We tend lathes for small workshops. We place our own robot arms at their machines, run them and pay for every repair. We need a six-axis collaborative arm with two grippers, so that one visit to the chuck takes out the finished part and puts in the next blank. People work beside it without a fence, so nothing may hang outside the arm that snags a sleeve. A stop must still work after any single electrical fault, and a trapped person must be freed without drive power.

Our stations are indoors, at 5 to 40 °C, with fine dust and no compressed air. Each table has eight M6 threads at (±86, ±50) and (±50, ±86) mm from its centre, and 6 mm dowels at (±86, 0). Our control cabinet gives 48 V DC, a CAN bus, two stop lines, and two auxiliary 48 V feeds of 1.5 A, one switched and one battery-backed. Tools must fit ISO 9409-1-50-4-M6.

Our fitters carry spares in a van and work with hand tools. Few kinds of spares matter more to us than the last kilogram.

| Need | Target or limit |
|---|---|
| Payload at the tool flange, tooling included | 7 kg |
| Reach from the foot's centre, tool pointing down, flange 200 to 500 mm above the table | 850 mm |
| Turn about the foot | ±160° |
| Speed about the foot / of the tool about its axis | 160 / 200°/s |
| Blanks, dry and round, one in each gripper | 24 to 28 mm, 0.5 kg |
| Space on the table, without the supply plug | 220 × 220 mm |
| Mass with grippers | 40 kg |
| Supply | 720 W; 45 A for one second |
| Sink of the tool when power fails | 5 mm |
| Exchange of a joint's drive on site | 2 hours |
| Safety standard | ISO 10218-1 |
| Volume | 1,500 a year |
| Build cost, without cabinet | €9,500 |

**Design reasoning**

**The stretched arm sets the drives**

Reach comes first. At 850 mm, with the flange 500 mm up and the tool pointing down, the wrist bend lies 822 mm from the shoulder axis. An arm of just that length would work dead straight at its limit, where it steers badly. I take 530 mm for the upper arm and 400 mm for the forearm, 930 mm together, which leaves the elbow bent by 56° there.

The flange lies 80 mm across and 110 mm along from the wrist bend, or 136 mm in a line. The worst pose is the arm stretched out level: 7 kg × 9.81 × 1.066 m = 73 N m at the shoulder. I estimate the links beyond it at 14.6 kg, at a mean of 0.6 m: another 86 N m. That makes 159 N m at rest and 318 N m at 2 g. The same sum for the other joints:

| Axis | At rest, N m | Drive, rated / peak, N m |
|---|---|---|
| 2 shoulder | 159 | 178 / 330 |
| 3 elbow | 56 | 87 / 170 |
| 4 forearm roll | 17 | 31 / 60 |
| 5 wrist bend | 11 | 31 / 60 |

Axis 1 lifts nothing, but swings about 15 kg m² when stretched. With 330 N m it gains at most 22 rad/s², and so needs at least 0.14 s to reach 180°/s. Axis 6 has the least to do.

**Where the joints lie**

A fork at the elbow would keep the links in one plane, but it traps the drive between two arms, and the fitter has to get it out. I set the links side by side instead, each hung on one face of its joint. The forearm runs 118 mm beside axis 1, and the wrist steps back by the same 118 mm, so that the tool works in the plane of axis 1.

For axis 4 I weigh a third bend at the wrist against a roll of the forearm. The roll drive sits just past the elbow, about 0.26 m nearer the shoulder. At some 1.2 kg that saves 3 N m on axis 2, so I choose the roll.

The upper arm's drum passes over the column, and the shoulder's neck follows it at 4 mm, too close for a finger. The price is swing: axis 2 stops at ±110°, before the upper arm meets the column.

**Six joints, four cartridges**

Motors with belts inside the links would be cheap to buy, but a fitter would have to tension and align them at the station. I make each joint a coaxial cartridge that is exchanged whole. One size throughout would put a shoulder drive in the wrist; six sizes would fill the van. I settle on a large one for axes 1 and 2, a medium one for axis 3 and a small one for axes 5 and 6. Axis 4 has the small motor and gear on a larger crossed roller bearing. That bearing sees about 47 N m of tilt at rest and 94 N m at 2 g, against 100 N m allowed.

Each cartridge has a frameless motor, a 100:1 strain wave gear, a spring brake and a hollow output shaft. At 3,000 rpm the large and medium motors give 180°/s; at 3,800 rpm the small ones give 228°/s, and I rate them at 225. The large motor's 2.4 N m × 100, at about 0.75 efficiency, gives 180 N m. Its 3.5 N m brake, helped by the gear's loss when driven back, holds 3.5 × 100 / 0.7 = 500 N m, three times the weight on axis 2.

Absolute encoders read both motor and output. Their difference shows the twist of the gear, so I estimate joint torque from twist and current. Six torque sensors would eat too far into €9,500.

The output shaft is steel in an aluminium housing. Over about 118 mm, 50 K of warming makes a difference of 118 × 50 × 11e-6 = 0.065 mm. I let the tail of the shaft slide in its ball bearing; the encoder gap of 0.3 mm widens by as much, and may be up to 0.6 mm.

The housings are turned from 6061 tube and bar, with the seats that centre the gear finished in one chucking. Rotor and output shafts are C45, ground where bearings and seals run. Motors, gears, bearings, brakes and encoders are bought.

**Hollow links at 1,500 a year**

The shoulder could be milled from solid, but its block would weigh about 26 kg, for a link that comes to under 8 kg with its drive. High-pressure die casting does not take the sand cores that these closed shapes need. Gravity dies do, and at this volume and cost aim they are my choice for all six links, in A356 aged to T6. Walls are 4 to 4.5 mm in the arm tubes, and the joint seats are milled.

Strength is no problem in the plain tube of the upper arm, about 92 mm across: the full 330 N m gives 330,000 / 26,000 = 13 MPa. The shoulder's cheeks beside the drum are worse, at an estimated 50 MPa against a yield of 200 MPa. Every move repeats that load, so fatigue has to be worked out there before release, and then tested.

Every link has openings through which the fitter reaches screws and plugs. Flat lids of aluminium sheet close those in the base and over the output screws of axis 1; the others have PC-ABS covers on foam gaskets. They are moulded, for the shapes are curved and the same large cover serves shoulder and upper arm.

The table's screws fix the footprint. I put a 188 mm square, 16 mm steel plate on them with sunk heads, and the 156 mm foot on that with four M8 and two pins. The plate stays on the table when an arm is exchanged.

**Wires through the joints**

An outside hose would snag, so the wires run through the hollow shafts, with a clear way of 16 mm in the large and medium cartridges and 12 mm in the small. They are tied on both sides of each joint and twist over 151 to 188 mm between the ties. At each cartridge they end in plugs and earth terminals, so it comes out without soldering.

Either stop line alone cuts all motor bridges and both grippers. The switched feed holds the brakes open. A button on the base puts the battery-backed feed on the brakes, which the drive boards then pulse, so that the arm gives way a few millimetres at a time. Either feed gives up to 1.2 A, of 1.5 A allowed.

**Two blanks at one chuck**

Side by side, the waiting gripper would dip into the chuck with the working one. I splay them by 45° each way on a V bracket, and half a turn of axis 6 swaps them. The bracket is sawn from an extrusion. The grippers are bought electric ones with 6 mm of travel a jaw. Grooved rubber pads hold the blanks: counting on 60 N a jaw and a friction of 0.7, two pads carry 84 N, against 10 N for 0.5 kg at 2 g.

**Assembly and exchange**

Cartridges are built, run in and zeroed on the bench. The arm then goes together from the base outward, with the covers and the grippers last. To change a drive, the fitter opens the covers, unplugs the wires, parts the arm at that joint and unscrews the cartridge. Pins set its angle again. For axis 6 the tool flange, the light ring and the board under it come off first, and the ring is bedded in silicone again afterwards. Axis 1 takes longest: its output screws lie under a lid in the shoulder's neck, which comes out only once the upper arm is off.

**Check against the brief**

- Payload: not shown yet. With its centre at the flange, axis 2 is the tightest, at 159 of 178 N m at rest and 318 of 330 N m at 2 g, and the bearing of axis 4 comes next; both sums rest on my guess of the links' mass. The links have to be weighed and the sums redone before release; if they then fail, the links must get lighter or the arm accelerate less. A full 7 kg centred more than about 40 mm beyond the flange would overload the bearing of axis 4 at 2 g, and has to be moved more gently.
- Reach: met, 964 mm against 850 mm, at the worst height, 500 mm.
- Turn: met, ±180° against ±160°.
- Speed: met, 180 and 225°/s against 160 and 200°/s.
- Blanks: size met, for a jaw closes by about 2 mm on 28 mm and 4 mm on 24 mm, of its 6 mm; the grip is to be tested. It rests on friction, so oily or heavy work moved fast needs fingers that reach under it.
- Space: met, 188 × 194 mm with the connector, of 220 × 220 mm.
- Table and tool flange: met, with holes at all ten of the table's places, and four M6 on a 50 mm circle at the flange; a tool that brings its own pin needs the flange's pressed one drawn first.
- Nothing outside to snag: met along the arm; missed at the tool, where two 4 mm cables run in the open from their sockets to the grippers. Before the design is released, a smooth hood on the gripper bracket must enclose both, with the guiding button beside the sockets still in reach and the light ring in sight; its room at the chuck, its gap to the turning wrist and its share of the 7 kg have to be worked out.
- Mass: met on estimate. The budget is 30.8 kg, but my link estimates add up to about 34 kg, of 40 kg allowed; to be weighed.
- Supply: missed without a speed limit, to be tested with one. Axis 2 at full load and speed needs 159 × 3.14 / 0.75 = 670 W at its motor's shaft. With motor and bridge at about 0.85, that is 670 / 0.85 = 790 W from the supply, more than the 720 W allowed. The controller therefore has to hold axis 2 to 140°/s at full load, where the model still has 180°/s; that takes 790 × 140 / 180 = 614 W and leaves 106 W for the boards, the grippers and the other joints. It must also slow a move of several joints as a whole where their sum would pass 720 W for over a second, or 45 A at any moment. Axis 1 at 330 N m and 180°/s takes 330 × 3.14 / 0.75 / 0.85 / 48 = 34 A, and axis 2 at 318 N m and 140°/s takes 318 × 2.44 / 0.75 / 0.85 / 48 = 25 A: 59 A together, if nothing held them back.
- Sink on power failure: to be tested; I estimate 2 mm.
- Single fault, and with it ISO 10218-1: missed as the model stands. With the release button stuck closed, the brakes pulse on and on and let the arm creep down after a stop. The drive boards must allow the next step only after the brakes' feed has gone off; one small step for each press prevents the creep, but makes freeing someone slower.
- Release of a trapped person: provided for, to be tested.
- Work without a fence: not shown; contact forces, and the speeds they allow, have to be worked out and measured.
- Dust and temperature: to be tested.
- Exchange in 2 hours: to be tested, on axis 1 first.
- Cost: not costed; parts and assembly have to be priced against €9,500 before release.

The model still lacks the hood over the gripper cables, the single-step release, the speed limit of axis 2 and the power limit on moves of several joints.

Two weak spots remain. Axis 2 swings only ±110°; more would need its parting moved clear of the column. And the turned gear seats, each true within 0.025 mm, add up to about 0.04 mm of run-out, which the gear's maker has to accept.

design.py (build123d, millimetres) builds the pieces and their assembly, and ends with product, the parts list, where each made piece names the folder of its shop programs. Its other words: bodies: what moves as one, the first standing still; joins: how the copies of a body hold; joints: a tree, each at 0 in the pose drawn; couples: gears, screws, belts and cables; order: each copy with the way it comes from, and how far; show: about six seconds of the product at work; stands: false if it is held, hung or bolted down; mounted: what a wall, door or bench holds; yearly: how many are made in a year; spec: the ratings, loads, sizes and flows of such a product; drives: what moves each axis; tools: tool points with their payload; harnesses: wires and cables with their ends, holds and runs, cut to length; tolerances: datums, sizes and fits that matter, by piece. Part 1 of 4:

FILE: design.py
"""Six-axis collaborative arm of 7 kg payload with two electric grippers, on its mounting plate."""

import functools
import math
from dataclasses import dataclass, replace

from build123d import *


# ---------------------------------------------------------------- skeleton and pose
PLATE_T = 16
SHOULDER_Z = PLATE_T + 305  # axis 2
UPPER_ARM = 530  # axis 2 to axis 3
FOREARM = 400  # axis 3 to axis 5, along axis 4
SIDE_STEP = 118  # axis 4 lies this far beside axis 1, and axis 6 as far back again
WRIST_STEP = 80  # axis 5 to axis 6
TURN, LEAN, DROOP, TOOL_TILT, TOOL_TURN = -58, 13, 138, 3, -29  # lean, droop and tilt count from upright
SEAM = 0.8  # running gap between two links

# ---------------------------------------------------------------- shop standards
PITCH = {2: 0.4, 3: 0.5, 4: 0.7, 5: 0.8, 6: 1, 8: 1.25}
TAP_DRILL = {2: 1.6, 3: 2.5, 4: 3.3, 5: 4.2, 6: 5, 8: 6.8}
CLEAR = {2: 2.4, 3: 3.4, 4: 4.5, 5: 5.5, 6: 6.6, 8: 9}
HEAD = {2: 3.8, 3: 5.5, 4: 7, 5: 8.5, 6: 10, 8: 13}
KEY = {2: 1.5, 3: 2.5, 4: 3, 5: 4, 6: 5, 8: 6}
LEAD = 0.5  # lead-in chamfers
BREAK = 0.4  # chamfer on the cut edges that a hand meets
SLIP = 0.03  # play of pilots and bonded seats, off the shaft
REGISTER = 0.008  # play of the seats that centre a gear
TRUE_TURNED, TRUE_GROUND = 0.025, 0.008  # position of those seats, for about 0.04 of run-out in all
TRUE_STATOR = 0.03  # position of the stator's bore, at the far end of its carrier
BOND = 0.05  # glue line round a stator
PILOT_PLAY = 0.08  # a cartridge in its link, a finger on its jaw
K5, G6 = 0.006, -0.01  # ground seats of ball bearings, against their bore: pressed, and sliding
PRESS = 0.04  # interference of turned steel pieces
CORD, CORD_ROOM, CORD_LEDGE = 1, 0.75, 1.3  # O-rings, and depth and width of the steps that they lie in
CLOCK_PIN = 3, 10  # dowel that sets a flange's angle: diameter, length
STOCK = 1.5  # left on cast faces that are machined
DRAFT = 2
SHEET = 1.5  # clamp rings and cable brackets
LID_T = 2
SHELL = 2.5  # wall of the moulded covers
GASKET_T, GASKET_GAP, GASKET_W = 2, 1.35, 4  # closed-cell foam under the covers: free, squeezed, wide
GASKET_INSET = 0.6  # from the rim of the sloped covers, clear of their gates
COVER_PAD = 5.2  # pads under a cover's screws pass through the gasket and set its squeeze
LID_GASKET_T, LID_RECESS = 3, 2  # foam rings under the connector plate and the neck lid
LUG_T = 0.8  # ring terminals of the earth wires
COVER_FLOOR = 1.8  # under a cover screw's head
COVER_NOTCH = 6.4  # in a steep flank that head lies in a notch, open to the rim


# ---------------------------------------------------------------- joint cartridges
@dataclass(frozen=True)
class Brake:
    """With the gear's loss when driven back (0.7), each holds three times what weight and payload ask of its axis."""

    d: float
    t: float
    pcd: float
    torque: float
    amps: float


@dataclass(frozen=True)
class Tail:
    """Bearings, encoders and board at the back of a cartridge. Sizes across are diameters."""

    name: str
    journal: float
    bearing: float
    stub: float  # of the rotor shaft, behind the rear flange
    tube: float  # outside of the output shaft
    tube_bore: float
    slow_hub: float  # of the output's encoder ring, which runs in the tail bearing
    tube_bearing: float
    slow_track: tuple  # magnetic tracks of the output's and the motor's encoder: inside, outside
    fast_track: tuple
    reader: float
    post_pcd: float
    posts_at: tuple
    earth: tuple  # radius and angle of the earth post
    board: float
    board_hole: float
    switch: float  # length of a transistor of the bridge

    tube_nose = property(lambda t: t.tube + 1)
    tube_seat = property(lambda t: t.tube + 0.2)
    wire_way = property(lambda t: t.tube_bore - 1)  # the trunk's plugs pass it, one after the other


@dataclass(frozen=True)
class Drive:
    """One size of cartridge. Its z runs from the output face back to the board."""

    name: str
    core: str  # the size whose motor, cup and shafts it has
    tail: Tail
    brake: Brake
    body: float  # pilot in the link, and outside of the roller bearing
    flange: float
    flange_t: float
    ring: float  # width of the roller bearing
    hub: float  # outside of its inner ring
    floor: float  # wall of the driven link under the output screws
    wire_hole: float  # in that wall
    pitch: float  # pitch circle of the teeth
    spigot: float
    cup: float
    teeth: float
    boss: float
    nose: float  # front journal of the rotor shaft
    nose_bore: float
    bearing: float
    spring: tuple  # strip of its wave washer: width, thickness
    seal: float
    inner_seal: tuple  # in the rotor shaft's nose: outside, width
    motor: float
    stack: float
    winding: float
    air_gap: float
    rotor_bore: float
    carrier: float
    bell: float  # pilot of the end bell
    flange_screws: tuple  # circle, count, thread, length
    stack_screws: tuple
    output_screws: tuple
    cup_screws: tuple
    cam_screws: tuple
    rear_screws: tuple
    bell_screws: tuple

    seal_track = property(lambda j: j.nose - 0.1)  # the front bearing passes over it freely
    case_z = property(lambda j: j.ring - RECESS)
    mount_z = property(lambda j: j.case_z + j.flange_t)
    tube_z = property(lambda j: j.ring - 5)
    cup_z = property(lambda j: j.ring + j.cup)
    spline_z = property(lambda j: j.cup_z - j.teeth + SPIGOT)
    case_end = property(lambda j: j.spline_z - SHIM)
    carrier_z = property(lambda j: j.cup_z - SPIGOT)
    seal_z = property(lambda j: j.cup_z + 1 + SEAL_T)
    bearing_z = property(lambda j: j.seal_z + 1 + SPRING_T)
    stator_z = property(lambda j: j.bearing_z + BEARING_T + 1 + j.winding)
    leads_z = property(lambda j: j.stator_z + j.stack + j.winding)
    rear_z = property(lambda j: j.leads_z + 3.5)
    brake_z = property(lambda j: j.rear_z + REAR_T)
    step_z = property(lambda j: j.brake_z - SPIGOT)
    shaft_end = property(lambda j: j.brake_z + j.tail.stub)
    reader_z = property(lambda j: j.shaft_end + TRACK_Z + READ_GAP + SENSOR_T + READER_T)  # its back, and the front of the tail bearing
    bell_z = property(lambda j: j.reader_z + BELL_T)
    board_z = property(lambda j: j.bell_z + SPACER)


RECESS, SPIGOT, SEAL_T, BEARING_T, REAR_T = 2, 1.5, 4, 7, 7
SPRING_T, SPRING_FREE, WAVES = 2, 3.4, 4  # wave washers: fitted and free height
HUB_PROUD, HUB_SEAT = 3.5, 2.5  # the inner ring stands out of the outer one, into the link
HUB_PIN_DEPTH = 6
CUP_BOSS_T, SHAFT_FLANGE_T, CAM_WEB = 2.5, 3.5, 4
SHIM = 0.15  # under the cup's boss and the circular spline; with its friction of 0.5 their screws hold three times the peak torque
FLAT, BRAKE_HUB, BRAKE_GRIP, RING_SEAT = 0.6, 5.5, 7, 4
TRACK_Z, READ_GAP, SENSOR, SENSOR_T, READER_T = 4.5, 0.3, 3.5, 0.7, 1  # the encoders read across 0.1 to 0.6
TUBE_BEARING_T, BELL_T, LINER_T = 4, 6, 0.3
BOARD_T, SPACER, GAP_PAD_T = 1.6, 5, 4.5
EARTH_POST, EARTH_STUD = 12, 5  # on the end bell, through a notch of the board
SEAT = 13  # length of the ring that carries a cartridge
MOTOR_AT, BRAKE_AT, ENCODER_AT, SCREW_AT = 150, 270, 30, 60  # degrees round a cartridge
REAR_SCREWS_AT, STACK_SHIFT = (ENCODER_AT, 120, BRAKE_AT), 5  # uneven, so that the rings of a cartridge go together one way only
LEAD_SLOT, BELL_SLOT = 11, 10
HEAD_NOTCH, HEAD_NOTCH_DEPTH = 6.5, 3.8  # for the M3 heads in an end bell: as wide as DIN 974-1 asks, and open to the rim
TAB_W, TAB_H, TAB_X = 6, 11, 4  # tie tabs, beside the axis
BRACKET_FOOT, BRACKET_ARM, BRACKET_H = 7, (4.5, 8.5), 16

BIG_TAIL = Tail("large", journal=30, bearing=42, stub=15, tube=20, tube_bore=17, slow_hub=25, tube_bearing=32, slow_track=(30, 40), fast_track=(44, 54), reader=64,
                post_pcd=45, posts_at=(90, 240, 345), earth=(30, 212), board=79, board_hole=19, switch=6.2)
SMALL_TAIL = Tail("small", journal=20, bearing=32, stub=10, tube=15, tube_bore=13, slow_hub=17, tube_bearing=23, slow_track=(21, 28), fast_track=(30, 38), reader=47.5,
                  post_pcd=53, posts_at=(90, 210, 330), earth=(27, 240), board=61, board_hole=15, switch=3.3)
LARGE = Drive("large", "large", BIG_TAIL, Brake(78, 15, 70, 3.5, 0.25), body=110, flange=126, flange_t=7, ring=20, hub=78, floor=11, wire_hole=50, pitch=81.3, spigot=90, cup=36, teeth=14, boss=52,
              nose=50, nose_bore=32, bearing=65, spring=(4, 0.8), seal=58, inner_seal=(35, 7), motor=85, stack=23, winding=5.5, air_gap=63, rotor_bore=51, carrier=97, bell=82,
              flange_screws=(118, 12, 4, 16), stack_screws=(100, 8, 5, 55), output_screws=(64, 12, 5, 20), cup_screws=(40, 10, 6, 16), cam_screws=(42.5, 4, 3, 10),
              rear_screws=(91, 3, 3, 12), bell_screws=(89.5, 3, 3, 30))
MEDIUM = Drive("medium", "medium", BIG_TAIL, Brake(62, 16, 54, 2, 0.2), body=81, flange=93, flange_t=6, ring=17, hub=56, floor=9, wire_hole=32, pitch=63.5, spigot=68, cup=32, teeth=10, boss=41,
               nose=40, nose_bore=23, bearing=52, spring=(3.2, 0.65), seal=47, inner_seal=(26, 4), motor=70, stack=18, winding=5, air_gap=51, rotor_bore=40, carrier=80.5, bell=64.5,
               flange_screws=(87.5, 12, 3, 12), stack_screws=(74, 12, 3, 50), output_screws=(42, 12, 4, 16), cup_screws=(31, 10, 5, 16), cam_screws=(33, 4, 3, 10),
               rear_screws=(75, 3, 3, 12), bell_screws=(73, 3, 3, 30))
SMALL = Drive("small", "small", SMALL_TAIL, Brake(46, 11, 38.5, 0.4, 0.1), body=62, flange=75, flange_t=6, ring=15, hub=41, floor=8, wire_hole=24, pitch=43.2, spigot=48, cup=28, teeth=8, boss=31,
              nose=30, nose_bore=18, bearing=42, spring=(3.2, 0.5), seal=37, inner_seal=(21, 3), motor=50, stack=14, winding=4, air_gap=35, rotor_bore=26, carrier=61.5, bell=48,
              flange_screws=(69, 8, 3, 12), stack_screws=(54, 8, 3, 40), output_screws=(31, 12, 3, 14), cup_screws=(23, 8, 4, 12), cam_screws=(25.5, 6, 2, 8),
              rear_screws=(55.5, 3, 3, 12), bell_screws=(54, 3, 3, 25))
# Axis 4 carries forearm and payload on its roller bearing: the small gear and motor, on a race of 52 that is allowed 100 N m of tilt
ROLL = replace(SMALL, name="roll", body=69, flange=81, hub=50, floor=MEDIUM.floor, wire_hole=MEDIUM.wire_hole, spigot=56,
               flange_screws=(75, 12, 3, 12), stack_screws=(62, 12, 3, 40), output_screws=MEDIUM.output_screws)

# ---------------------------------------------------------------- plate and base
PLATE_W, PLATE_R = 188, 10
TABLE_EDGE, TABLE_PITCH = 86, 100  # sunk holes for the table's eight M6 and two dowels, in the margin beside the foot
FOOT_W, FOOT_R, FOOT_TOP, FOOT_PITCH = 156, 8, PLATE_T + 18, 132
FOOT_PINS = ((72, 52), (-52, -72))  # uneven, so that the foot goes on one way only
COLUMN_R, COLUMN_FOOT_R, COLUMN_TOP = 69, 75, 148
FOOT_SEAT, GUSSET_W, GUSSET_H = 17, 146, 40  # spot faces of the foot screws; the gussets that rise behind the rear two
OUTPUT_1, BASE_NECK = 207, 130  # height of the output face of axis 1; the base inside the shoulder's skirt
BOTTOM_LID, BOTTOM_LID_R, BOTTOM_RECESS, BOTTOM_PITCH = 146, 45, 4, 109
SOCKET_Z, SOCKET_PAD, SOCKET_WINDOW, SOCKET_WALL, SOCKET_RECESS, SOCKET_PITCH = 63, 64, 50, 19, 58, 50  # connector plate at the back
BASE_EARTH = 57, 130, 42  # earth screw inside the base: radius, angle, z
SOCKET_AT, SOCKET_HOLE, RELEASE_AT, RELEASE_HOLE = (0, 9.5), 20.2, (0, -15), 12.2  # on it the connector, and over that the brake release button

# ---------------------------------------------------------------- links
# A link's skin runs through stations: (inner y, z, outer y, z, half width[, inner blend, outer blend]).
# A slope is (y, z, angle of its normal from +y toward +z).
WALL, SMALL_WALL, RIM = 4.5, 4, 7
FACE_2, FACE_3, FACE_4, FACE_5, FACE_6 = 42, 41, 79, 68, -73  # where each housing ends along its axis
SKIRT_TOP, NECK_R, DRUM_R = 211, 62, 66.5
SADDLE_R, SADDLE_FILLET = 70.5, 4  # the neck hugs the drum too closely for a finger
NECK_TOP, NECK_BLEND = ((-NECK_R - 4, 245.5), (-51, 245.5), (-26, 251), (0, 265), (FACE_2, 265)), 16  # (y, z) along the neck's upper edge, which the upper arm clears over its whole swing
NECK_WELL, NECK_RECESS, NECK_LEDGE, NECK_BAY = 79, 88, 243, 112  # over the output screws and the wires of axis 1
NECK_LID, NECK_PITCH, NECK_SLIDE = (105, 88), 96, 4  # it shuts that well, under the drum
THROAT, THROAT_WAY = ((55, 266), (100, 254)), (24, 13)  # the throat is solid up to this line, but for a way that lets the trunk's plugs pass
OUTPUT_6 = FACE_6 - 1
SHOULDER = ((NECK_R, 206, -NECK_R, 206, NECK_R), (NECK_R, 231, -NECK_R, 387.5, DRUM_R, 16, 30), (135, 255, 135, 387.5, DRUM_R, 34, 34), (245, 257, 245, 385, 64))
UPPER = ((FACE_2 - SEAM, DRUM_R, FACE_2 - SEAM, -DRUM_R, DRUM_R), (-31, 66, -126, -66, 66, 48, 24), (-35, 130, -143, 130, 57, 15, 90), (-48, 481, -139, 580, 46, 22, 12),
         (-10, 480.5, -10, 580, 49.5, 14, 40), (FACE_3, 480, FACE_3, 580, 50))
ELBOW = ((FACE_3 - SIDE_STEP + SEAM, 50, FACE_3 - SIDE_STEP + SEAM, -50, 50), (-44, 50, 44, -49, 49.5, 27, 24), (-44, FACE_4 - SEAM, 44, FACE_4 - SEAM, 44))
FORE = ((-44, FACE_4, 44, FACE_4, 44), (-43, FOREARM - 41, 43, FOREARM + 41, 42, 5, 18), (FACE_5 - SIDE_STEP + SEAM, FOREARM - 41, FACE_5 - SIDE_STEP + SEAM, FOREARM + 41, 41))
SHOULDER_SLOPE, LOWER_SLOPE, TOP_SLOPE = (204, SHOULDER_Z + 2, 17), (-100, -7, 206), (-113, 537, 148)
LARGE_COVER, SMALL_COVER = (55, 62, (27, 153, 270)), (37, 49, (0, 180))  # half axes, and where the screws stand
COVER_BAND, COVER_EDGE, COVER_CROWN = 11, 3.2, 5.5
COVER_LIP = 9  # reaches into the window, and keeps the cover from bowing off its gasket
ELBOW_CORNER = ((6, -6, -45), (24, -24, -45), 40.5)  # parting of the cover, its flat, half pitch of its screws
FORE_CORNER = ((7, FOREARM + 7, 45), (17, FOREARM + 17, 45), 33.5)
DRESS_HOLES = ((33, -131.5, 134), (24, -133.5, 453))  # plugged M8 holes on the upper arm: half pitch, y of the skin, z
COVER_LUG = 9  # across the boss for a cover's screw
CLIP_DEPTH, CLIP_BOSS = 8, 13  # the clip holes are blind, each in a boss
ELBOW_EARTH = 32, 18, -14  # earth screw under the elbow's cover, from the middle of its parting
ELBOW_PLUGS = ((49.8, -44, 0), (48.7, -3, 8), (44.7, 0, 68))  # plugged M6 holes for cable clips: x of the skin, y, z
WRIST_R, WRIST_BLEND, CAP_Z, CAP_H, CAP_PCD, CAP_WINDOW, WRIST_PASSAGE = 41, 18, 61, 18, 73, 65, 50

# ---------------------------------------------------------------- tool; its z runs outward from the output face of axis 6
TOOL_H, TOOL_FLOOR, TOOL_BORE, TOOL_PCD, LIGHT_T, LIGHT_WALL, LIGHT_SLOT = 22, 6, 64, 71.5, 3, 2, 7
LIGHT_R, PRISM = 28.7, 1.2  # circle of the lamps, and height of the prisms over them
FLANGE_T, FLANGE_Z = 5, 36
ISO_RIM, ISO_PCD, ISO_RECESS, ISO_DEPTH, ISO_PIN = 63, 50, 31.5, 6.2, 6  # ISO 9409-1-50-4-M6
FITTING_Z, FITTING_SEAT, SOCKETS_AT, BUTTON_AT = 11, 40, (16, 196), -25
TOOL_BOARD, TOOL_BOARD_HOLE, TOOL_POST, TOOL_POST_PCD, TOOL_POSTS_AT = 62, 18, 7, 53, (65, 160, 290)
TOOL_FEED, TOOL_PLUG_R = (21, 100), 15.5  # plugs on the tool board: radius and angle of the trunk's, radius of the others
ADAPTER_T, BRACKET_W, BRACKET_GRIP = 9, 48, 9
SPLAY, GRIPPER_Y, GRIPPER_Z = 45, 30, 70  # middle of a gripper's back
GRIPPER_W, GRIPPER_T, GRIPPER_L, GUIDE_L, JAW_H, JAW_Y, STROKE = 50, 28, 68, 16, 5, 15, 6
GRIPPER_PLATE_T, SIDE_HOLES_Z, SIDE_PITCH = 6, 38, 18
GRIPPER_SCREWS, PLATE_SCREWS = ((0, 17), (0, -17)), ((18.5, 11), (-18.5, 11))
GRIPPER_PIN, GRIPPER_PINS = (4, 14), ((9, -14), (-9, 12))  # dowels through the plate, into gripper and bracket
ISO_PIN_L, ISO_PIN_DEPTH, ADAPTER_SPIGOT, TOOL_PIN_AT = 20, 7, 3, 102.5
TOOL_SCREWS_AT = 26  # sets the flange's screws beside the threads of button and sockets
FINGER_T = 14
FINGER = ((6.5, 0), (23, 0), (29, 14), (29, 29), (26, 40), (14, 40), (17, 35), (14, 29), (21, 27), (22, 21), (20, 14), (15, 10), (6.5, 10))
FINGER_SCREWS = ((3.4, 10.5), (-3.4, 10.5))
FINGER_VEE, VEE_ANGLE = 18, 120  # lengthwise groove in the pad: y of its root, and its angle
PAD_Y, PAD_STUDS, STUD_L = 20, ((4, 31), (3, 36.5)), 3.5  # back of the rubber pad; diameter and z of its studs, which fit one way only
TONGUE_Y, TONGUE_W, TONGUE_H = 17, 4, 1.5  # on the jaw, across it; it locates the finger

UP = (Align.CENTER, Align.CENTER, Align.MIN)


# ---------------------------------------------------------------- helpers
def at(origin, z_dir=(0, 0, 1), x_dir=(1, 0, 0)):
    return Plane(origin, x_dir, z_dir).location


def up(z):
    return Pos(0, 0, z)


def down(z):
    return at((0, 0, z), (0, 0, -1))


def polar(r, angle):
    return r * math.cos(math.radians(angle)), r * math.sin(math.radians(angle))


def circle_of(pcd, count, *_, start=None):
    """A bolt circle; unless it has a start, it straddles the x axis."""
    return [polar(pcd / 2, (180 / count if start is None else start) + 360 * k / count) for k in range(count)]


def three_of(pcd, *_):
    return circle_of(pcd, 3, start=SCREW_AT)


def from_below(spots):
    return [(x, -y) for x, y in spots]


def square_of(pitch):
    return [(x * pitch / 2, y * pitch / 2) for x, y in ((1, 1), (-1, 1), (-1, -1), (1, -1))]


def slope(y, z, angle):
    return Plane((0, y, z), (1, 0, 0), (0, *polar(1, angle)))


def eased(points):
    """Half section from (diameter, z[, chamfer]) to (radius, z), with the chamfers cut."""
    corners, out = [Vector(p[0] / 2, p[1]) for p in points], []
    for k, (point, corner) in enumerate(zip(points, corners)):
        near = (corners[k - 1], corners[(k + 1) % len(points)])
        out += [corner + (other - corner).normalized() * point[2] for other in near] if len(point) > 2 else [corner]
    return [(p.X, p.Y) for p, before in zip(out, out[-1:] + out) if (p - before).length > 1e-6]


def section(*points, on=Location()):
    """The sketch of a turned shape, from (diameter, z[, chamfer])."""
    return on * Face(Wire.make_polygon([(r, 0, z) for r, z in eased(points)]))


def turn(*points, on=Location(), mode=Mode.ADD):
    revolve(section(*points, on=on), Axis(on), mode=mode)


def ring(bore, outside, z0, z1, **how):
    turn((bore, z0), (outside, z0), (outside, z1), (bore, z1), **how)


@dataclass
class Holes:
    """Like holes in one face, whose z points out of the metal."""

    face: Location
    spots: list
    d: float
    depth: float
    kind: str = "drill"  # or "tap", "ream"
    blind: bool = False
    sink: tuple = None  # counterbore: diameter, depth
    fine: float = None  # pitch of a fine thread
    lead: float = 0  # countersink at the mouth
    point: float = 0.18  # of the drill, in diameters: 140 degrees, or 0.3 for 118

    pitch = property(lambda h: h.fine or PITCH[h.d])
    drill = property(lambda h: (h.d - h.fine if h.fine else TAP_DRILL[h.d]) if h.kind == "tap" else h.d - (0.1 if h.d < 5 else 0.2) * (h.kind == "ream"))
    drilled = property(lambda h: h.depth + (3 * h.pitch if h.kind == "tap" else h.kind == "ream"))

    def threads(self):
        ends = lambda x, y, z: [round(v, 3) for v in (self.face * Pos(x, y, z)).position]
        return [{"male": False, "d": self.d, "pitch": self.pitch, "from": ends(*s, 0), "to": ends(*s, -self.depth)} for s in self.spots]


def drill(*groups):
    for h in groups:
        mouth = [(h.sink[0] + 2 * h.lead, 0), (h.sink[0], -h.lead), (h.sink[0], -h.sink[1]), (h.d, -h.sink[1])] if h.sink else [(h.d + 2 * h.lead, 0), (h.d, -h.lead)]
        end = [(h.drill, -h.depth), (h.drill, -h.drilled), (0, -h.drilled - h.point * h.drill)] if h.blind else [(0, -h.depth)]
        with Locations(*[h.face * Pos(*spot) for spot in h.spots]):
            add(Solid.revolve(section((0, 0), *mouth, (h.d, -h.depth), *end), 360, Axis.Z), mode=Mode.SUBTRACT)


@functools.cache
def limb(stations, wall=0.0):
    """A smooth solid through oval stations, straight between them and blended at each; with a wall, the room inside it."""
    mids = [Vector(0, s[0] + s[2], s[1] + s[3]) / 2 for s in stations]

    def rail(side):
        points = [Vector(0, *s[2 * side:2 * side + 2]) for s in stations]
        ways = [(b - a).normalized() for a, b in zip(points, points[1:])]
        ways, out = [ways[0], *ways, ways[-1]], []
        inward = math.copysign(wall, Vector(1, 0, 0).cross(ways[0]).dot(mids[0] - points[0]))
        for p, s, a, b in zip(points, stations, ways, ways[1:]):
            p += Vector(1, 0, 0).cross(a + b) * (inward / (1 + a.dot(b)))
            out += [p - a * s[5 + side], p, p + b * s[5 + side]] if len(s) > 5 else [p]
        return out

    halves = []
    for i, s in enumerate(stations):
        toward = lambda k: s[4] + (stations[k][4] - s[4]) * (s[5] + s[6]) / 2 / (mids[k] - mids[i]).length
        halves += [toward(i - 1), s[4], toward(i + 1)] if len(s) > 5 else [s[4]]
    octagon = [polar(math.sqrt(1 + k % 2), 45 + 45 * k) for k in range(9)]
    net = [[(a + b) / 2 + (a - b) / 2 * u + Vector(half - wall, 0, 0) * v for u, v in octagon] for a, b, half in zip(rail(0), rail(1), halves)]
    spans = [net[i + a:i + b] for i in range(0, len(net), 3) for a, b in ((0, 2), (1, 4))][:-1]
    arc, quarters = [1, math.sqrt(0.5), 1], (0, 2, 4, 6)
    sides = [Face.make_bezier_surface([row[q:q + 3] for row in rows], [[u * v for u in arc] for v in (arc if len(rows) == 3 else (1, 1))]) for rows in spans for q in quarters]
    ends = [Face(Wire([Edge.make_bezier(*row[q:q + 3], weights=arc) for q in quarters])) for row in (net[0], net[-1])]
    return Solid(Shell(sides + ends)).fix()


def cut_slope(body, where, radius):
    """Takes the corner off a link, and rounds the edge that is left."""
    plane = slope(*where)
    split(bisect_by=plane, keep=Keep.BOTTOM)
    fillet(face_on(body, plane).edges(), radius)


def face_on(body, plane):
    return max((f for f in body.faces().filter_by(plane) if abs(plane.to_local_coords(f.center()).Z) < 1e-3), key=lambda f: f.area)


def break_rims(body, *faces):
    """Breaks the outer edge of each of these machined faces."""
    chamfer([edge for face in faces for edge in face_on(body, Plane(face)).outer_wire().edges()], BREAK)


def break_lips(body, *faces):
    """Breaks both edges of each of these skirts and lips."""
    chamfer([edge for face in faces for edge in face_on(body, Plane(face)).edges()], BREAK)


# ---------------------------------------------------------------- frames of the links, and of each cartridge in the two links that it joins
SHOULDER_FRAME = Rot(0, 0, TURN)
UPPER_FRAME = SHOULDER_FRAME * up(SHOULDER_Z) * Rot(0, -LEAN, 0)
FORE_FRAME = UPPER_FRAME * Pos(0, SIDE_STEP, UPPER_ARM) * Rot(0, LEAN + DROOP, 0)
WRIST_FRAME = FORE_FRAME * Pos(0, -SIDE_STEP, FOREARM) * Rot(0, TOOL_TILT - DROOP, 0)
TOOL_FRAME = WRIST_FRAME * Pos(WRIST_STEP, 0, 0) * Rot(0, 0, TOOL_TURN) * down(OUTPUT_6)

SEAT_1 = SOCKET_1 = down(OUTPUT_1)
SOCKET_2 = at((0, FACE_2 - LARGE.mount_z, 0), (0, 1, 0))
SEAT_2 = up(SHOULDER_Z) * SOCKET_2
SEAT_3 = at((0, FACE_3 + MEDIUM.mount_z, UPPER_ARM), (0, -1, 0))
SOCKET_3 = Pos(0, -SIDE_STEP, -UPPER_ARM) * SEAT_3
SEAT_4 = SOCKET_4 = up(FACE_4 - SEAM - HUB_SEAT)  # sunk in the forearm, so that the elbow is solid behind its last clip hole
SEAT_5 = at((0, FACE_5 + SMALL.mount_z, 0), (0, -1, 0))
SOCKET_5 = Pos(0, -SIDE_STEP, FOREARM) * SEAT_5
SEAT_6 = Pos(WRIST_STEP, 0, OUTPUT_6)
CLOCK = {1: -90, 2: 90, 3: -90, 4: 0, 5: 0, 6: 180}  # where each cartridge's dowel stands on its seat
CAP_FACES = at((0, -CAP_Z, 0), (0, -1, 0)), Pos(WRIST_STEP, 0, CAP_Z)
SOCKET_FACE = at((0, FOOT_W / 2, SOCKET_Z), (0, 1, 0))
GRIPPER_BACKS = [Rot(0, 0, a) * Pos(0, GRIPPER_Y, GRIPPER_Z) * Rot(-SPLAY, 0, 0) for a in (0, 180)]
GRIPPER_OUTLET = at((5, -GRIPPER_W / 2, 24), (0, *polar(1, 160)))


def on_tool_wall(angle, r=FITTING_SEAT):
    return Rot(0, 0, angle) * at((r, 0, FITTING_Z), (1, 0, 0), (0, 1, 0))


# ---------------------------------------------------------------- what the links have for the cartridges
def seat_ring(j, on, outside, ahead=1):
    """Takes the ring that carries a cartridge out of a link's room."""
    turn((0, j.mount_z - ahead), (outside, j.mount_z - ahead), (outside, j.mount_z + SEAT + (outside - j.body) / 2), (j.body, j.mount_z + SEAT), (0, j.mount_z + SEAT), on=on, mode=Mode.SUBTRACT)


def seat_face(j, on):
    return on * down(j.mount_z)


def socket_face(j, on, skirt, depth):
    return on * up(depth)


def seat_holes(j, on):
    _, _, m, length = j.flange_screws
    return Holes(on * down(j.mount_z), circle_of(*j.flange_screws), m, length - j.flange_t + 2 * PITCH[m], "tap", blind=True)


def seat_pin(j, on, clock):
    return Holes(on * Rot(0, 0, clock) * down(j.mount_z), [(j.flange_screws[0] / 2, 0)], CLOCK_PIN[0], CLOCK_PIN[1] - j.flange_t + 1, "ream", blind=True)


def cut_seat(j, on, clock):
    turn((0, j.mount_z), (j.body + 2 * LEAD, j.mount_z), (j.body, j.mount_z + LEAD), (j.body, j.mount_z + SEAT + 1), (0, j.mount_z + SEAT + 1), on=on, mode=Mode.SUBTRACT)
    drill(seat_holes(j, on), seat_pin(j, on, clock))


def output_circle(j, start=0):
    """The place of the dowel, and those of the screws, which share one circle with it."""
    pcd, count, *_ = j.output_screws
    pin, *screws = circle_of(pcd, count + 1, start=start)
    return [pin], screws


def output_pin(j):
    """It keeps the link from slipping on the output ring; each cartridge's zero is set on the bench from this dowel and the one in its flange."""
    return j.output_screws[2] + 1


def socket_holes(j, on, floor=None):
    pin, screws = output_circle(j)
    return Holes(on, screws, CLEAR[j.output_screws[2]], floor or j.floor), Holes(on, pin, output_pin(j), floor or j.floor, "ream")


def clamp_ring_sizes(j):
    pcd, _, m, _ = j.output_screws
    return pcd - HEAD[m] - 1.5, pcd + HEAD[m] + 1.5


def clamp_seat(j):
    return clamp_ring_sizes(j)[1] + 0.6


def socket_floor(j, on, outside):
    """Takes a socket's floor out of a link's room, with a pad on it for the seat of the clamp ring."""
    rim, top = clamp_seat(j), -j.floor - STOCK
    turn((0, top), (rim + 6, top), (rim + 9, -j.floor), (outside, -j.floor), (outside, j.mount_z), (0, j.mount_z), on=on, mode=Mode.SUBTRACT)


def cut_socket(j, on, skirt, depth):
    """The driven link's end: a floor on the output ring, its pilot, a skirt over the bearing, and behind the floor the machined seat of the clamp ring."""
    seat, top = clamp_seat(j), -j.floor - STOCK - 1
    turn((0, top), (seat, top), (seat, -j.floor), (j.wire_hole, -j.floor), (j.wire_hole, 0), (j.hub, 0), (j.hub, HUB_SEAT, LEAD), (skirt, HUB_SEAT), (skirt, depth + 1), (0, depth + 1), on=on, mode=Mode.SUBTRACT)
    drill(*socket_holes(j, on))


# cartridge, where it lies, bore and depth of the skirt
END_1 = LARGE, SOCKET_1, BASE_NECK + 1.5, OUTPUT_1 - COLUMN_TOP - SEAM
END_2 = LARGE, SOCKET_2, LARGE.flange + 1, LARGE.mount_z - SEAM
END_3 = MEDIUM, SOCKET_3, MEDIUM.flange + 1, MEDIUM.mount_z - SEAM
END_4 = ROLL, SOCKET_4, ROLL.flange + 1, HUB_SEAT
END_5 = SMALL, SOCKET_5, SMALL.flange + 1, SMALL.mount_z - SEAM
LIP_4, LIP_6 = ROLL.flange + 1, SMALL.flange + 1


def cover_screws(cover):
    a, b, angles = cover
    return [(polar(a - COVER_BAND / 2, t)[0], polar(b - COVER_BAND / 2, t)[1]) for t in angles]


def cover_holes(where, cover):
    return Holes(slope(*where).location, cover_screws(cover), 3, 6.5, "tap", blind=True)


def cover_lugs(where, spots):
    """Takes the bosses for a cover's screws out of a link's room."""
    with BuildSketch(slope(*where).offset(1)) as lugs:
        for x, y in spots:
            SlotCenterPoint((1.2 * x, 1.2 * y), (x, y), COVER_LUG)
    extrude(lugs.sketch, -12, mode=Mode.SUBTRACT)


def earth_boss(hole):
    """Takes the boss of an earth screw out of a link's room, with stock on its raised face."""
    (x, y), = hole.spots
    with BuildSketch(Plane(hole.face).offset(-2)) as web:
        SlotCenterPoint((x + 8, y), (x, y), 11)
    extrude(web.sketch, -13, mode=Mode.SUBTRACT)
    turn((0, -2), (11, -2), (10, STOCK), (0, STOCK), on=hole.face * Pos(x, y), mode=Mode.SUBTRACT)


def cut_earth(hole):
    ring(0, 12, 0, STOCK + 1, on=hole.face * Pos(*hole.spots[0]), mode=Mode.SUBTRACT)
    drill(hole)


def window(where, cover, below=RIM + 1):
    """Long enough for a drive board to pass on edge."""
    with BuildSketch(slope(*where).offset(-below)) as opening:
        Ellipse(cover[0] - COVER_BAND, max(cover[1] - COVER_BAND, BIG_TAIL.board / 2 + 1.5))
    return opening.sketch


def corner_holes(corner):
    return Holes(slope(*corner[0]).location, [(corner[2], 0), (-corner[2], 0)], 3, 6.5, "tap", blind=True)


# ---------------------------------------------------------------- mounting plate and base
PLATE_HOLES = [Holes(up(PLATE_T), square_of(FOOT_PITCH), 8, PLATE_T, "tap"),
               Holes(up(PLATE_T), FOOT_PINS, 6, 10, "ream", blind=True),
               Holes(up(PLATE_T), [(x * TABLE_EDGE, y * TABLE_PITCH / 2)[::way] for x, y in square_of(2) for way in (1, -1)], CLEAR[6], PLATE_T, sink=(11, 6.5), lead=BREAK),
               Holes(up(PLATE_T), [(TABLE_EDGE, 0), (-TABLE_EDGE, 0)], 6, PLATE_T, "ream", lead=BREAK)]
FOOT_HOLES = Holes(up(FOOT_TOP), square_of(FOOT_PITCH), CLEAR[8], FOOT_TOP - PLATE_T, sink=(FOOT_SEAT, 1))
FOOT_PIN_HOLES = Holes(down(PLATE_T), from_below(FOOT_PINS), 6.1, 8, "ream", blind=True, lead=1)
BOTTOM_HOLES = Holes(down(PLATE_T + BOTTOM_RECESS), square_of(BOTTOM_PITCH), 3, 7, "tap", blind=True)
CONNECTOR_HOLES = Holes(SOCKET_FACE, square_of(SOCKET_PITCH), 3, 7, "tap", blind=True)
BASE_EARTH_HOLE = Holes(Rot(0, 0, BASE_EARTH[1]) * down(BASE_EARTH[2]), [(BASE_EARTH[0], 0)], 4, 9.5, "tap", blind=True)
BASE_TOP = OUTPUT_1 - LARGE.mount_z


def make_mounting_plate():
    with BuildPart() as plate:
        with BuildSketch():
            RectangleRounded(PLATE_W, PLATE_W, PLATE_R)
        extrude(amount=PLATE_T)
        break_rims(plate, down(0), up(PLATE_T))
        drill(*PLATE_HOLES)
    return plate.part


def foot_gussets():
    with BuildPart() as gussets:
        with BuildSketch(Plane.XY.offset(PLATE_T)):
            Polygon((0, 0), *square_of(FOOT_W)[:2], align=None)
        extrude(amount=FOOT_TOP + GUSSET_H - PLATE_T, taper=DRAFT)
        with BuildSketch(Plane.XZ):
            with Locations((0, FOOT_TOP)):
                Trapezoid(GUSSET_W, GUSSET_H, 45, align=(Align.CENTER, Align.MIN))
        extrude(amount=-FOOT_W, mode=Mode.INTERSECT)
        with Locations(up(FOOT_TOP)), Locations(*FOOT_HOLES.spots):
            Cone(FOOT_SEAT / 2 + 0.2, FOOT_SEAT / 2 + 1.5, GUSSET_H, align=UP, mode=Mode.SUBTRACT)
    return gussets.part


def connector_pad():
    """The face that carries the connector plate."""
    with BuildSketch(Plane.XZ.offset(-FOOT_W / 2)) as pad:
        with Locations((0, PLATE_T)):
            Trapezoid(SOCKET_PAD + 6, SOCKET_Z + SOCKET_PAD / 2 - PLATE_T, 90 - DRAFT, align=(Align.CENTER, Align.MIN))
    return pad.sketch


def base_chamfers():
    """What is taken off the pad, where it stands clear of the foot, and round the foot's sole."""
    with BuildPart() as edges:
        extrude(connector_pad(), BREAK)
        extrude(Pos(0, -BREAK, 0) * connector_pad(), -BREAK, taper=45, mode=Mode.SUBTRACT)
        split(bisect_by=Plane.XY.offset(FOOT_TOP))
        with BuildSketch(Plane.XY.offset(PLATE_T + BREAK)) as sole:
            RectangleRounded(FOOT_W, FOOT_W, FOOT_R)
        extrude(amount=-BREAK)
        extrude(sole.sketch, -BREAK, taper=45, mode=Mode.SUBTRACT)
    return edges.part


def base_skin():
    """Square foot, and a column that grows four flats toward it."""
    with BuildPart() as skin:
        turn((0, FOOT_TOP), (2 * COLUMN_FOOT_R, FOOT_TOP), (2 * COLUMN_R, COLUMN_TOP), (0, COLUMN_TOP))
        with BuildSketch(Plane.XY.offset(FOOT_TOP)):
            Rectangle(2 * COLUMN_R + 5, 2 * COLUMN_R + 5)
        extrude(amount=COLUMN_TOP, taper=1.1, mode=Mode.INTERSECT)
        with BuildSketch(Plane.XY.offset(PLATE_T)):
            RectangleRounded(FOOT_W, FOOT_W, FOOT_R)
        extrude(amount=FOOT_TOP - PLATE_T, taper=DRAFT)
        fillet(face_on(skin, Plane.XY.offset(FOOT_TOP)).inner_wires()[0].edges(), 2.5)
        extrude(connector_pad(), 20)
        add(foot_gussets())
        ring(0, BASE_NECK, COLUMN_TOP, BASE_TOP)
    return skin.part


def base_room():
    with BuildPart() as room:
        neck, seat = BASE_NECK - 2 * WALL - 1, BASE_TOP - SEAT
        turn((0, PLATE_T - 1), (2 * COLUMN_R - 4, PLATE_T - 1), (2 * COLUMN_R - 4, FOOT_TOP), (2 * (COLUMN_R - WALL), COLUMN_TOP - 16), (neck, COLUMN_TOP - 4), (neck, seat - 5), (LARGE.body, seat), (0, seat))
        earth_boss(BASE_EARTH_HOLE)
    return room.part


def make_base():
    with BuildPart() as base:
        add(base_skin())
        add(base_room(), mode=Mode.SUBTRACT)
        break_rims(base, up(COLUMN_TOP), up(BASE_TOP))
        add(base_chamfers(), mode=Mode.SUBTRACT)
        cut_seat(LARGE, SEAT_1, CLOCK[1])
        with BuildSketch(Plane.XY.offset(PLATE_T)):
            RectangleRounded(BOTTOM_LID, BOTTOM_LID, BOTTOM_LID_R)
        extrude(amount=BOTTOM_RECESS, mode=Mode.SUBTRACT)
        ring(0, SOCKET_WINDOW, -SOCKET_WALL, 0, on=SOCKET_FACE, mode=Mode.SUBTRACT)
        ring(0, SOCKET_RECESS, -LID_RECESS, 0, on=SOCKET_FACE, mode=Mode.SUBTRACT)
        drill(FOOT_HOLES, FOOT_PIN_HOLES, BOTTOM_HOLES, CONNECTOR_HOLES)
        cut_earth(BASE_EARTH_HOLE)
    return base.part


# ---------------------------------------------------------------- shoulder
NECK_HOLES = Holes(up(NECK_LEDGE), circle_of(NECK_PITCH, 2, start=0), 3, 7, "tap", blind=True)


def over_neck():
    """All that lies over the neck's edge, as (y, z)."""
    sky = SHOULDER_Z + 2 * DRUM_R
    with BuildSketch() as side:
        Polygon(*NECK_TOP, (FACE_2, sky), (NECK_TOP[0][0], sky), align=None)
        fillet([side.vertices().sort_by_distance(corner)[0] for corner in NECK_TOP[1:-1]], NECK_BLEND)
        fillet(side.vertices().sort_by_distance(NECK_TOP[-1])[0], SADDLE_FILLET)
    return side.sketch


def drum_room():
    """What is cut from the neck for the upper arm's drum."""
    with BuildPart() as room:
        with Locations(at((0, FACE_2, SHOULDER_Z), (0, -1, 0), (0, 0, 1))):
            Cylinder(SADDLE_R, FACE_2 + 2 * NECK_R, align=UP)
        fillet(room.edges().sort_by(Axis.Y)[-1], SADDLE_FILLET)
        extrude(Plane.YZ * over_neck(), 2 * NECK_R, both=True)
    return room.part


def neck_well():
    """It widens toward the front, where the neck is only a wall; over it lie the step for the gasket and the room for the lid."""
    floor, step, (length, width) = OUTPUT_1 + LARGE.floor + STOCK, NECK_LEDGE - LID_RECESS, NECK_LID
    with BuildPart() as well:
        turn((0, floor + 3), (NECK_BAY, floor + 3, 3), (NECK_BAY, step - 5, 3), (0, step - 5))
        split(bisect_by=Plane.XZ.offset(12))
        turn((0, floor), (NECK_WELL, floor), (NECK_WELL, step), (NECK_RECESS, step), (NECK_RECESS, NECK_LEDGE), (0, NECK_LEDGE))
        with BuildSketch(Pos(0, -NECK_SLIDE / 2, NECK_LEDGE)):
            RectangleRounded(length + 3, width + 3 + NECK_SLIDE, width / 2)
        extrude(amount=SADDLE_R / 2)
        with Locations((0, FACE_2, NECK_LEDGE + 5)):
            Box(length, width, SADDLE_R, align=(Align.CENTER, Align.MIN, Align.MIN), mode=Mode.SUBTRACT)
    return well.part


def throat_way():
    """From the well through the throat into the barrel, beneath the seat ring."""
    with BuildPart() as way_through:
        with BuildSketch(slope(38, 227, 31).offset(-3.3)):
            SlotOverall(*THROAT_WAY)
        extrude(amount=72)
    return way_through.part


def shoulder_skin():
    with BuildPart() as skin:
        add(limb(SHOULDER))
        cut_slope(skin, SHOULDER_SLOPE, 5)
        turn((0, COLUMN_TOP + SEAM), (2 * COLUMN_R, COLUMN_TOP + SEAM), (2 * COLUMN_R - 1, SKIRT_TOP - 1), (2 * NECK_R - 4, SKIRT_TOP + 4), (0, SKIRT_TOP + 4))
        fillet(skin.edges().filter_by(GeomType.CIRCLE).filter_by_position(Axis.Z, SKIRT_TOP - 1.1, SKIRT_TOP - 0.9), 4)
        fillet(skin.edges().filter_by_position(Axis.Z, SKIRT_TOP + 2, SKIRT_TOP + 4), 3)
    return skin.part


def shoulder_room():
    (near_y, near_z), (far_y, far_z) = THROAT
    with BuildPart() as room:
        add(limb(SHOULDER, WALL + 0.5))
        split(bisect_by=Plane.XZ.offset(-FACE_2 - RIM), keep=Keep.BOTTOM)
        split(bisect_by=slope(*SHOULDER_SLOPE).offset(-RIM), keep=Keep.BOTTOM)
        turn((0, FACE_2), (2 * (SHOULDER_Z - near_z), FACE_2), (2 * (SHOULDER_Z - near_z), near_y), (2 * (SHOULDER_Z - far_z), far_y), (2 * (SHOULDER_Z - far_z), 250), (0, 250),
             on=at((0, 0, SHOULDER_Z), (0, 1, 0)), mode=Mode.INTERSECT)
        cover_lugs(SHOULDER_SLOPE, cover_screws(LARGE_COVER))
        add([neck_well(), throat_way()])
    return room.part


def make_shoulder():
    with BuildPart() as shoulder:
        add(shoulder_skin())
        add(drum_room(), mode=Mode.SUBTRACT)
        add(shoulder_room(), mode=Mode.SUBTRACT)
        extrude(window(SHOULDER_SLOPE, LARGE_COVER), RIM + 2, mode=Mode.SUBTRACT)
        cut_socket(*END_1)
        break_lips(shoulder, socket_face(*END_1))
        cut_seat(LARGE, SEAT_2, CLOCK[2])
        drill(cover_holes(SHOULDER_SLOPE, LARGE_COVER), NECK_HOLES)
    return shoulder.part


# ---------------------------------------------------------------- upper arm
DRESS_TAPS = [Holes(at((0, y - 5, z), (0, -1, 0)), [(x, 0), (-x, 0)], 8, 19, "tap", blind=True, sink=(11, 9.5)) for x, y, z in DRESS_HOLES]


def upper_arm_skin():
    with BuildPart() as skin:
        add(limb(UPPER))
        cut_slope(skin, LOWER_SLOPE, 5)
        cut_slope(skin, TOP_SLOPE, 4)
    return skin.part


def upper_arm_room():
    with BuildPart() as room:
        add(limb(UPPER, WALL))
        for where, cover in ((LOWER_SLOPE, LARGE_COVER), (TOP_SLOPE, SMALL_COVER)):
            split(bisect_by=slope(*where).offset(-RIM), keep=Keep.BOTTOM)
            cover_lugs(where, cover_screws(cover))
        socket_floor(LARGE, SOCKET_2, LARGE.flange + 14)
        seat_ring(MEDIUM, SEAT_3, MEDIUM.flange + 4)
        for holes in DRESS_TAPS:
            for spot in holes.spots:
                turn((0, 0), (16, 0), (16, -28, 4), (0, -28), on=holes.face * Pos(*spot), mode=Mode.SUBTRACT)
    return room.part


def make_upper_arm():
    with BuildPart() as arm:
        add(upper_arm_skin())
        add(upper_arm_room(), mode=Mode.SUBTRACT)
        for where, cover in ((LOWER_SLOPE, LARGE_COVER), (TOP_SLOPE, SMALL_COVER)):
            extrude(window(where, cover), RIM + 2, mode=Mode.SUBTRACT)
            drill(cover_holes(where, cover))
        cut_socket(*END_2)
        cut_seat(MEDIUM, SEAT_3, CLOCK[3])
        drill(*DRESS_TAPS)  # the mill breaks their mouths by 0.3
        break_lips(arm, socket_face(*END_2))
        break_rims(arm, seat_face(MEDIUM, SEAT_3))
    return arm.part


# ---------------------------------------------------------------- elbow and forearm
ELBOW_TAPS = [Holes(at((-x - 0.5, y, z), (-1, 0, 0), (0, 1, 0)), [(0, 0)], 6, CLIP_DEPTH + 2, "tap", blind=True) for x, y, z in ELBOW_PLUGS]
ELBOW_EARTH_HOLE = Holes(slope(*ELBOW_CORNER[0]).location * up(ELBOW_EARTH[2]), [ELBOW_EARTH[:2]], 4, 9.5, "tap", blind=True)


def below_corner(stations, corner):
    return limb(stations).split(slope(*corner[0]), Keep.BOTTOM)


def elbow_room():
    with BuildPart() as room:
        add(limb(ELBOW, WALL + 0.5))
        socket_floor(MEDIUM, SOCKET_3, MEDIUM.flange + 12)
        socket_floor(ROLL, SOCKET_4, ROLL.flange + 14)
        cover_lugs(ELBOW_CORNER[0], corner_holes(ELBOW_CORNER).spots)
        earth_boss(ELBOW_EARTH_HOLE)
        for holes in ELBOW_TAPS:
            turn((0, 0), (CLIP_BOSS, 0), (CLIP_BOSS, -holes.drilled - 4, 2), (0, -holes.drilled - 4), on=holes.face, mode=Mode.SUBTRACT)
    return room.part


def make_elbow():
    with BuildPart() as elbow:
        add(below_corner(ELBOW, ELBOW_CORNER))
        add(elbow_room(), mode=Mode.SUBTRACT)
        cut_socket(*END_3)
        cut_socket(*END_4)
        break_lips(elbow, socket_face(*END_3))
        break_rims(elbow, socket_face(*END_4))
        drill(corner_holes(ELBOW_CORNER), *ELBOW_TAPS)
        cut_earth(ELBOW_EARTH_HOLE)
    return elbow.part


def forearm_room():
    with BuildPart() as room:
        add(limb(FORE, SMALL_WALL))
        seat_ring(ROLL, SEAT_4, ROLL.flange + 4, ahead=ROLL.mount_z)
        socket_floor(SMALL, SOCKET_5, SMALL.flange + 10)
        cover_lugs(FORE_CORNER[0], corner_holes(FORE_CORNER).spots)
    return room.part


def make_forearm():
    with BuildPart() as forearm:
        add(below_corner(FORE, FORE_CORNER))
        add(forearm_room(), mode=Mode.SUBTRACT)
        ring(0, LIP_4, 0, ROLL.mount_z, on=SEAT_4, mode=Mode.SUBTRACT)
        cut_seat(ROLL, SEAT_4, CLOCK[4])
        cut_socket(*END_5)
        break_lips(forearm, down(FACE_4), socket_face(*END_5))
        drill(corner_holes(FORE_CORNER))
    return forearm.part


# ---------------------------------------------------------------- wrist
CAP_HOLES = [Holes(face, circle_of(CAP_PCD, 4), 3, 6.5, "tap", blind=True) for face in CAP_FACES]
WRIST_TAPER = 0.7  # degrees each way from the middle of the barrel of axis 6, for the die


def wrist_d(z):
    return 2 * (WRIST_R + (CAP_Z - abs(z)) * math.tan(math.radians(WRIST_TAPER)))


def wrist_skin():
    """Two barrels that cross, blended into each other."""
    with BuildPart() as skin:
        with Locations(at((0, -CAP_Z, 0), (0, 1, 0), polar(1, 135)[:1] + (0, polar(1, 135)[1]))):
            Cylinder(WRIST_R, CAP_Z + FACE_5, align=UP)
        with BuildSketch(Plane((WRIST_STEP, 0, 0), (1, 0, 0), (0, -1, 0))):
            with BuildLine():
                side = Spline(*[(wrist_d(z) / 2, z) for z in (FACE_6, -50, -25, -12, -5, -1, 1, 5, 12, 25, 45, CAP_Z)])
                Polyline(side @ 1, (0, CAP_Z), (0, FACE_6), side @ 0)
            make_face()
        revolve(axis=Axis((WRIST_STEP, 0, 0), (0, 0, 1)))
        fillet([e for e in skin.edges() if abs(e.center().X - WRIST_STEP / 2) < 4 and e.center().length < 50], WRIST_BLEND)
    return skin.part


def wrist_room():
    with BuildPart() as room:
        for seat, cap in zip((SEAT_5, SEAT_6), CAP_FACES):
            start, end, bore = SMALL.mount_z + SEAT, (seat.inverse() * cap).position.Z, 2 * (WRIST_R - SMALL_WALL)
            turn((0, start), (SMALL.body, start), (bore, start + 6), (bore, end - 15), (CAP_WINDOW, end - 9), (CAP_WINDOW, end + 1), (0, end + 1), on=seat * Rot(0, 0, 90))
        ring(0, WRIST_PASSAGE, 0, WRIST_STEP, on=at((0, 0, 0), (1, 0, 0), (0, 1, 1)))
    return room.part

def make_wrist_housing():
    with BuildPart() as wrist:
        add(wrist_skin())
        add(wrist_room(), mode=Mode.SUBTRACT)
        ring(0, LIP_6, 0, SMALL.mount_z, on=SEAT_6, mode=Mode.SUBTRACT)
        cut_seat(SMALL, SEAT_5, CLOCK[5])
        cut_seat(SMALL, SEAT_6, CLOCK[6])
        drill(*CAP_HOLES)
        break_lips(wrist, down(FACE_6))
        break_rims(wrist, seat_face(SMALL, SEAT_5), *CAP_FACES)
    return wrist.part


# ---------------------------------------------------------------- covers, lids and gaskets
def screw_wells(spots, height):
    """Moulded holes for the cover screws, with pads below and wells for their heads."""
    for spot in spots:
        turn((0, -GASKET_GAP), (COVER_PAD - 0.1, -GASKET_GAP), (COVER_PAD, 0), (0, 0), on=Pos(*spot))
        turn((0, -GASKET_GAP), (CLEAR[3] + 0.1, -GASKET_GAP), (CLEAR[3], 0), (CLEAR[3] + 0.1, COVER_FLOOR), (6.2, COVER_FLOOR), (6.2 + height / 20, height), (0, height), on=Pos(*spot), mode=Mode.SUBTRACT)


def make_sloped_cover(cover):
    a, b, _ = cover
    lip = a - COVER_BAND - 1
    with BuildPart() as dome:
        with BuildSketch(Plane.XZ) as half:
            with BuildLine():
                crown = TangentArc((0, COVER_CROWN), (a - 0.2, COVER_EDGE), tangent=(1, 0))
                hollow = TangentArc((0, COVER_CROWN - SHELL), (lip - 2, 1.5), tangent=(1, 0))
                Polyline(crown @ 1, (a, 0), (lip, 0), (lip - 0.2, -COVER_LIP), (lip - 1.4, -COVER_LIP), hollow @ 1)
                Line(hollow @ 0, crown @ 0)
            make_face()
            fillet(half.vertices().sort_by(Axis.X)[-2], 2.2)
        revolve(axis=Axis.Z)
        scale(by=(1, b / a, 1))
        screw_wells(cover_screws(cover), COVER_CROWN)
    return dome.part


def pad_holes(spots):
    return Holes(up(GASKET_T), spots, COVER_PAD + 0.2, GASKET_T)


def make_sloped_gasket(cover):
    a, b = (half - GASKET_INSET for half in cover[:2])
    with BuildPart() as gasket:
        with BuildSketch():
            Ellipse(a, b)
            Ellipse(a - GASKET_W, b - GASKET_W, mode=Mode.SUBTRACT)
            with Locations(*cover_screws(cover)):
                Circle(4.6)
        extrude(amount=GASKET_T)
        drill(pad_holes(cover_screws(cover)))
    return gasket.part


def corner_body(stations, corner, wall=0.0):
    """The outer corner of a link, standing on its parting; with a wall, the room in its cover."""
    parting = slope(*corner[0]).offset(GASKET_GAP)
    with BuildPart() as body:
        add(limb(stations, wall))
        y, z, angle = corner[1]
        dy, dz = polar(wall, angle)
        cut_slope(body, (y - dy, z - dz, angle), 8 - wall)
        split(bisect_by=parting.offset(-bool(wall)))
    with BuildPart() as placed:
        add(parting.to_local_coords(body.part))
        if wall:
            with BuildSketch(Plane.XY.offset(-2)):
                for x, y in corner_holes(corner).spots:
                    SlotCenterPoint((1.2 * x, y), (x, y), 9.6)
            extrude(amount=30, taper=-1.5, mode=Mode.SUBTRACT)
    return placed.part


def make_corner_cover(stations, corner, notched=False):
    spots, height = corner_holes(corner).spots, 30
    with BuildPart() as cover:
        add(corner_body(stations, corner))
        add(corner_body(stations, corner, SHELL), mode=Mode.SUBTRACT)
        if notched:
            with BuildSketch(Plane.XY.offset(COVER_FLOOR)):
                for x, y in spots:
                    SlotCenterPoint((1.2 * x, y), (x, y), COVER_NOTCH)
            extrude(amount=height, taper=-1.5, mode=Mode.SUBTRACT)
        screw_wells(spots, height)
    return cover.part


def make_elbow_cover():
    return make_corner_cover(ELBOW, ELBOW_CORNER, notched=True)


def make_corner_gasket(stations, corner):
    plane, spots = slope(*corner[0]), corner_holes(corner).spots
    outer, inner = (plane.to_local_coords(face_on(limb(stations, wall).split(plane, Keep.BOTTOM), plane)) for wall in (1, GASKET_W))
    with BuildPart() as gasket:
        extrude(outer, GASKET_T, (0, 0, 1))
        with BuildPart(mode=Mode.SUBTRACT):
            extrude(inner, GASKET_T, (0, 0, 1))
            with Locations(*spots):
                Cylinder(5, 4, mode=Mode.SUBTRACT)
        drill(pad_holes(spots))
    return gasket.part


def cap_body(wall=0.0):
    """The wrist cap with its four screw notches; with a wall, the room in it."""
    with BuildPart() as body:
        turn((0, -wall), (2 * (WRIST_R - wall), -wall), (2 * (WRIST_R - wall) - 0.8, CAP_H - wall), (0, CAP_H - wall))
        fillet(body.edges().sort_by(Axis.Z)[-1], 3.5 - wall)
        with BuildSketch(Plane.XY.offset(-wall if wall else COVER_FLOOR)):
            for x, y in CAP_HOLES[0].spots:
                SlotCenterPoint((1.2 * x, 1.2 * y), (x, y), COVER_NOTCH + 1.6 * wall)
        extrude(amount=CAP_H + wall, taper=-1.5, mode=Mode.SUBTRACT)
    return body.part


def make_wrist_cap():
    with BuildPart() as cap:
        add(cap_body())
        add(cap_body(SHELL), mode=Mode.SUBTRACT)
        screw_wells(CAP_HOLES[0].spots, 3)
    return cap.part


def make_cap_gasket():
    with BuildPart() as gasket:
        ring(CAP_WINDOW - 2, 2 * WRIST_R - 0.6, 0, GASKET_T)
        drill(pad_holes(CAP_HOLES[0].spots))
    return gasket.part


def make_lid_gasket(window, recess):
    with BuildPart() as gasket:
        ring(window, recess - 0.5, 0, LID_GASKET_T)
    return gasket.part


def make_neck_lid():
    with BuildPart() as lid:
        with BuildSketch():
            SlotOverall(*NECK_LID)
        extrude(amount=LID_T)
        drill(Holes(up(LID_T), NECK_HOLES.spots, CLEAR[3], LID_T))
    return lid.part


def make_bottom_lid():
    """Guards the board in transport; in use the foot and the plate shut it in."""
    with BuildPart() as lid:
        with BuildSketch():
            RectangleRounded(BOTTOM_LID - 1, BOTTOM_LID - 1, BOTTOM_LID_R)
        extrude(amount=LID_T)
        drill(Holes(up(LID_T), BOTTOM_HOLES.spots, CLEAR[3], LID_T))
    return lid.part


def make_connector_plate():
    with BuildPart() as plate:
        with BuildSketch():
            RectangleRounded(SOCKET_PAD - 2, SOCKET_PAD - 2, 5)
        extrude(amount=LID_T)
        drill(Holes(up(LID_T), CONNECTOR_HOLES.spots, CLEAR[3], LID_T), Holes(up(LID_T), [RELEASE_AT], RELEASE_HOLE, LID_T),
              Holes(up(LID_T), [SOCKET_AT], SOCKET_HOLE, LID_T))  # for the M20 thread of the M23 connector
    return plate.part


# ---------------------------------------------------------------- turned pieces of a cartridge
# Each has an outside and a bore, as (diameter, z[, chamfer]) with z rising, and its holes.
def stack_spots(j):
    pcd, count, *_ = j.stack_screws
    first = 180 / count + STACK_SHIFT
    return [polar(pcd / 2, first), *circle_of(pcd, count)[1:-1], polar(pcd / 2, -first)]


def rear_spots(j):
    return [polar(j.rear_screws[0] / 2, angle) for angle in REAR_SCREWS_AT]


def gear_case(j):
    """An O-ring lies in the step at each end of its bore."""
    room, front, back = j.spigot - 2 * CORD_LEDGE, j.ring + CORD_ROOM, j.spline_z - SPIGOT - CORD_ROOM
    outside = [(j.flange, j.case_z, LEAD), (j.flange, j.mount_z, LEAD), (j.body - PILOT_PLAY, j.mount_z), (j.body - PILOT_PLAY, j.mount_z + 8), (j.body - 0.5, j.mount_z + 9), (j.body - 0.5, j.case_end, LEAD)]
    bore = [(j.body, j.case_z, 0.3), (j.body, j.ring), (j.spigot, j.ring), (j.spigot, front), (room, front), (room, back), (j.spigot, back), (j.spigot, j.case_end, 0.2)]
    return outside, bore, [Holes(up(j.mount_z), circle_of(*j.flange_screws), CLEAR[j.flange_screws[2]], j.flange_t),
                           Holes(up(j.case_end), stack_spots(j), CLEAR[j.stack_screws[2]], j.case_end - j.ring),
                           Holes(down(j.case_z), [(j.flange_screws[0] / 2, 0)], CLOCK_PIN[0], j.flange_t, "ream")]


def stack_head_z(j):
    return HUB_PROUD + j.stack_screws[2] + 0.5
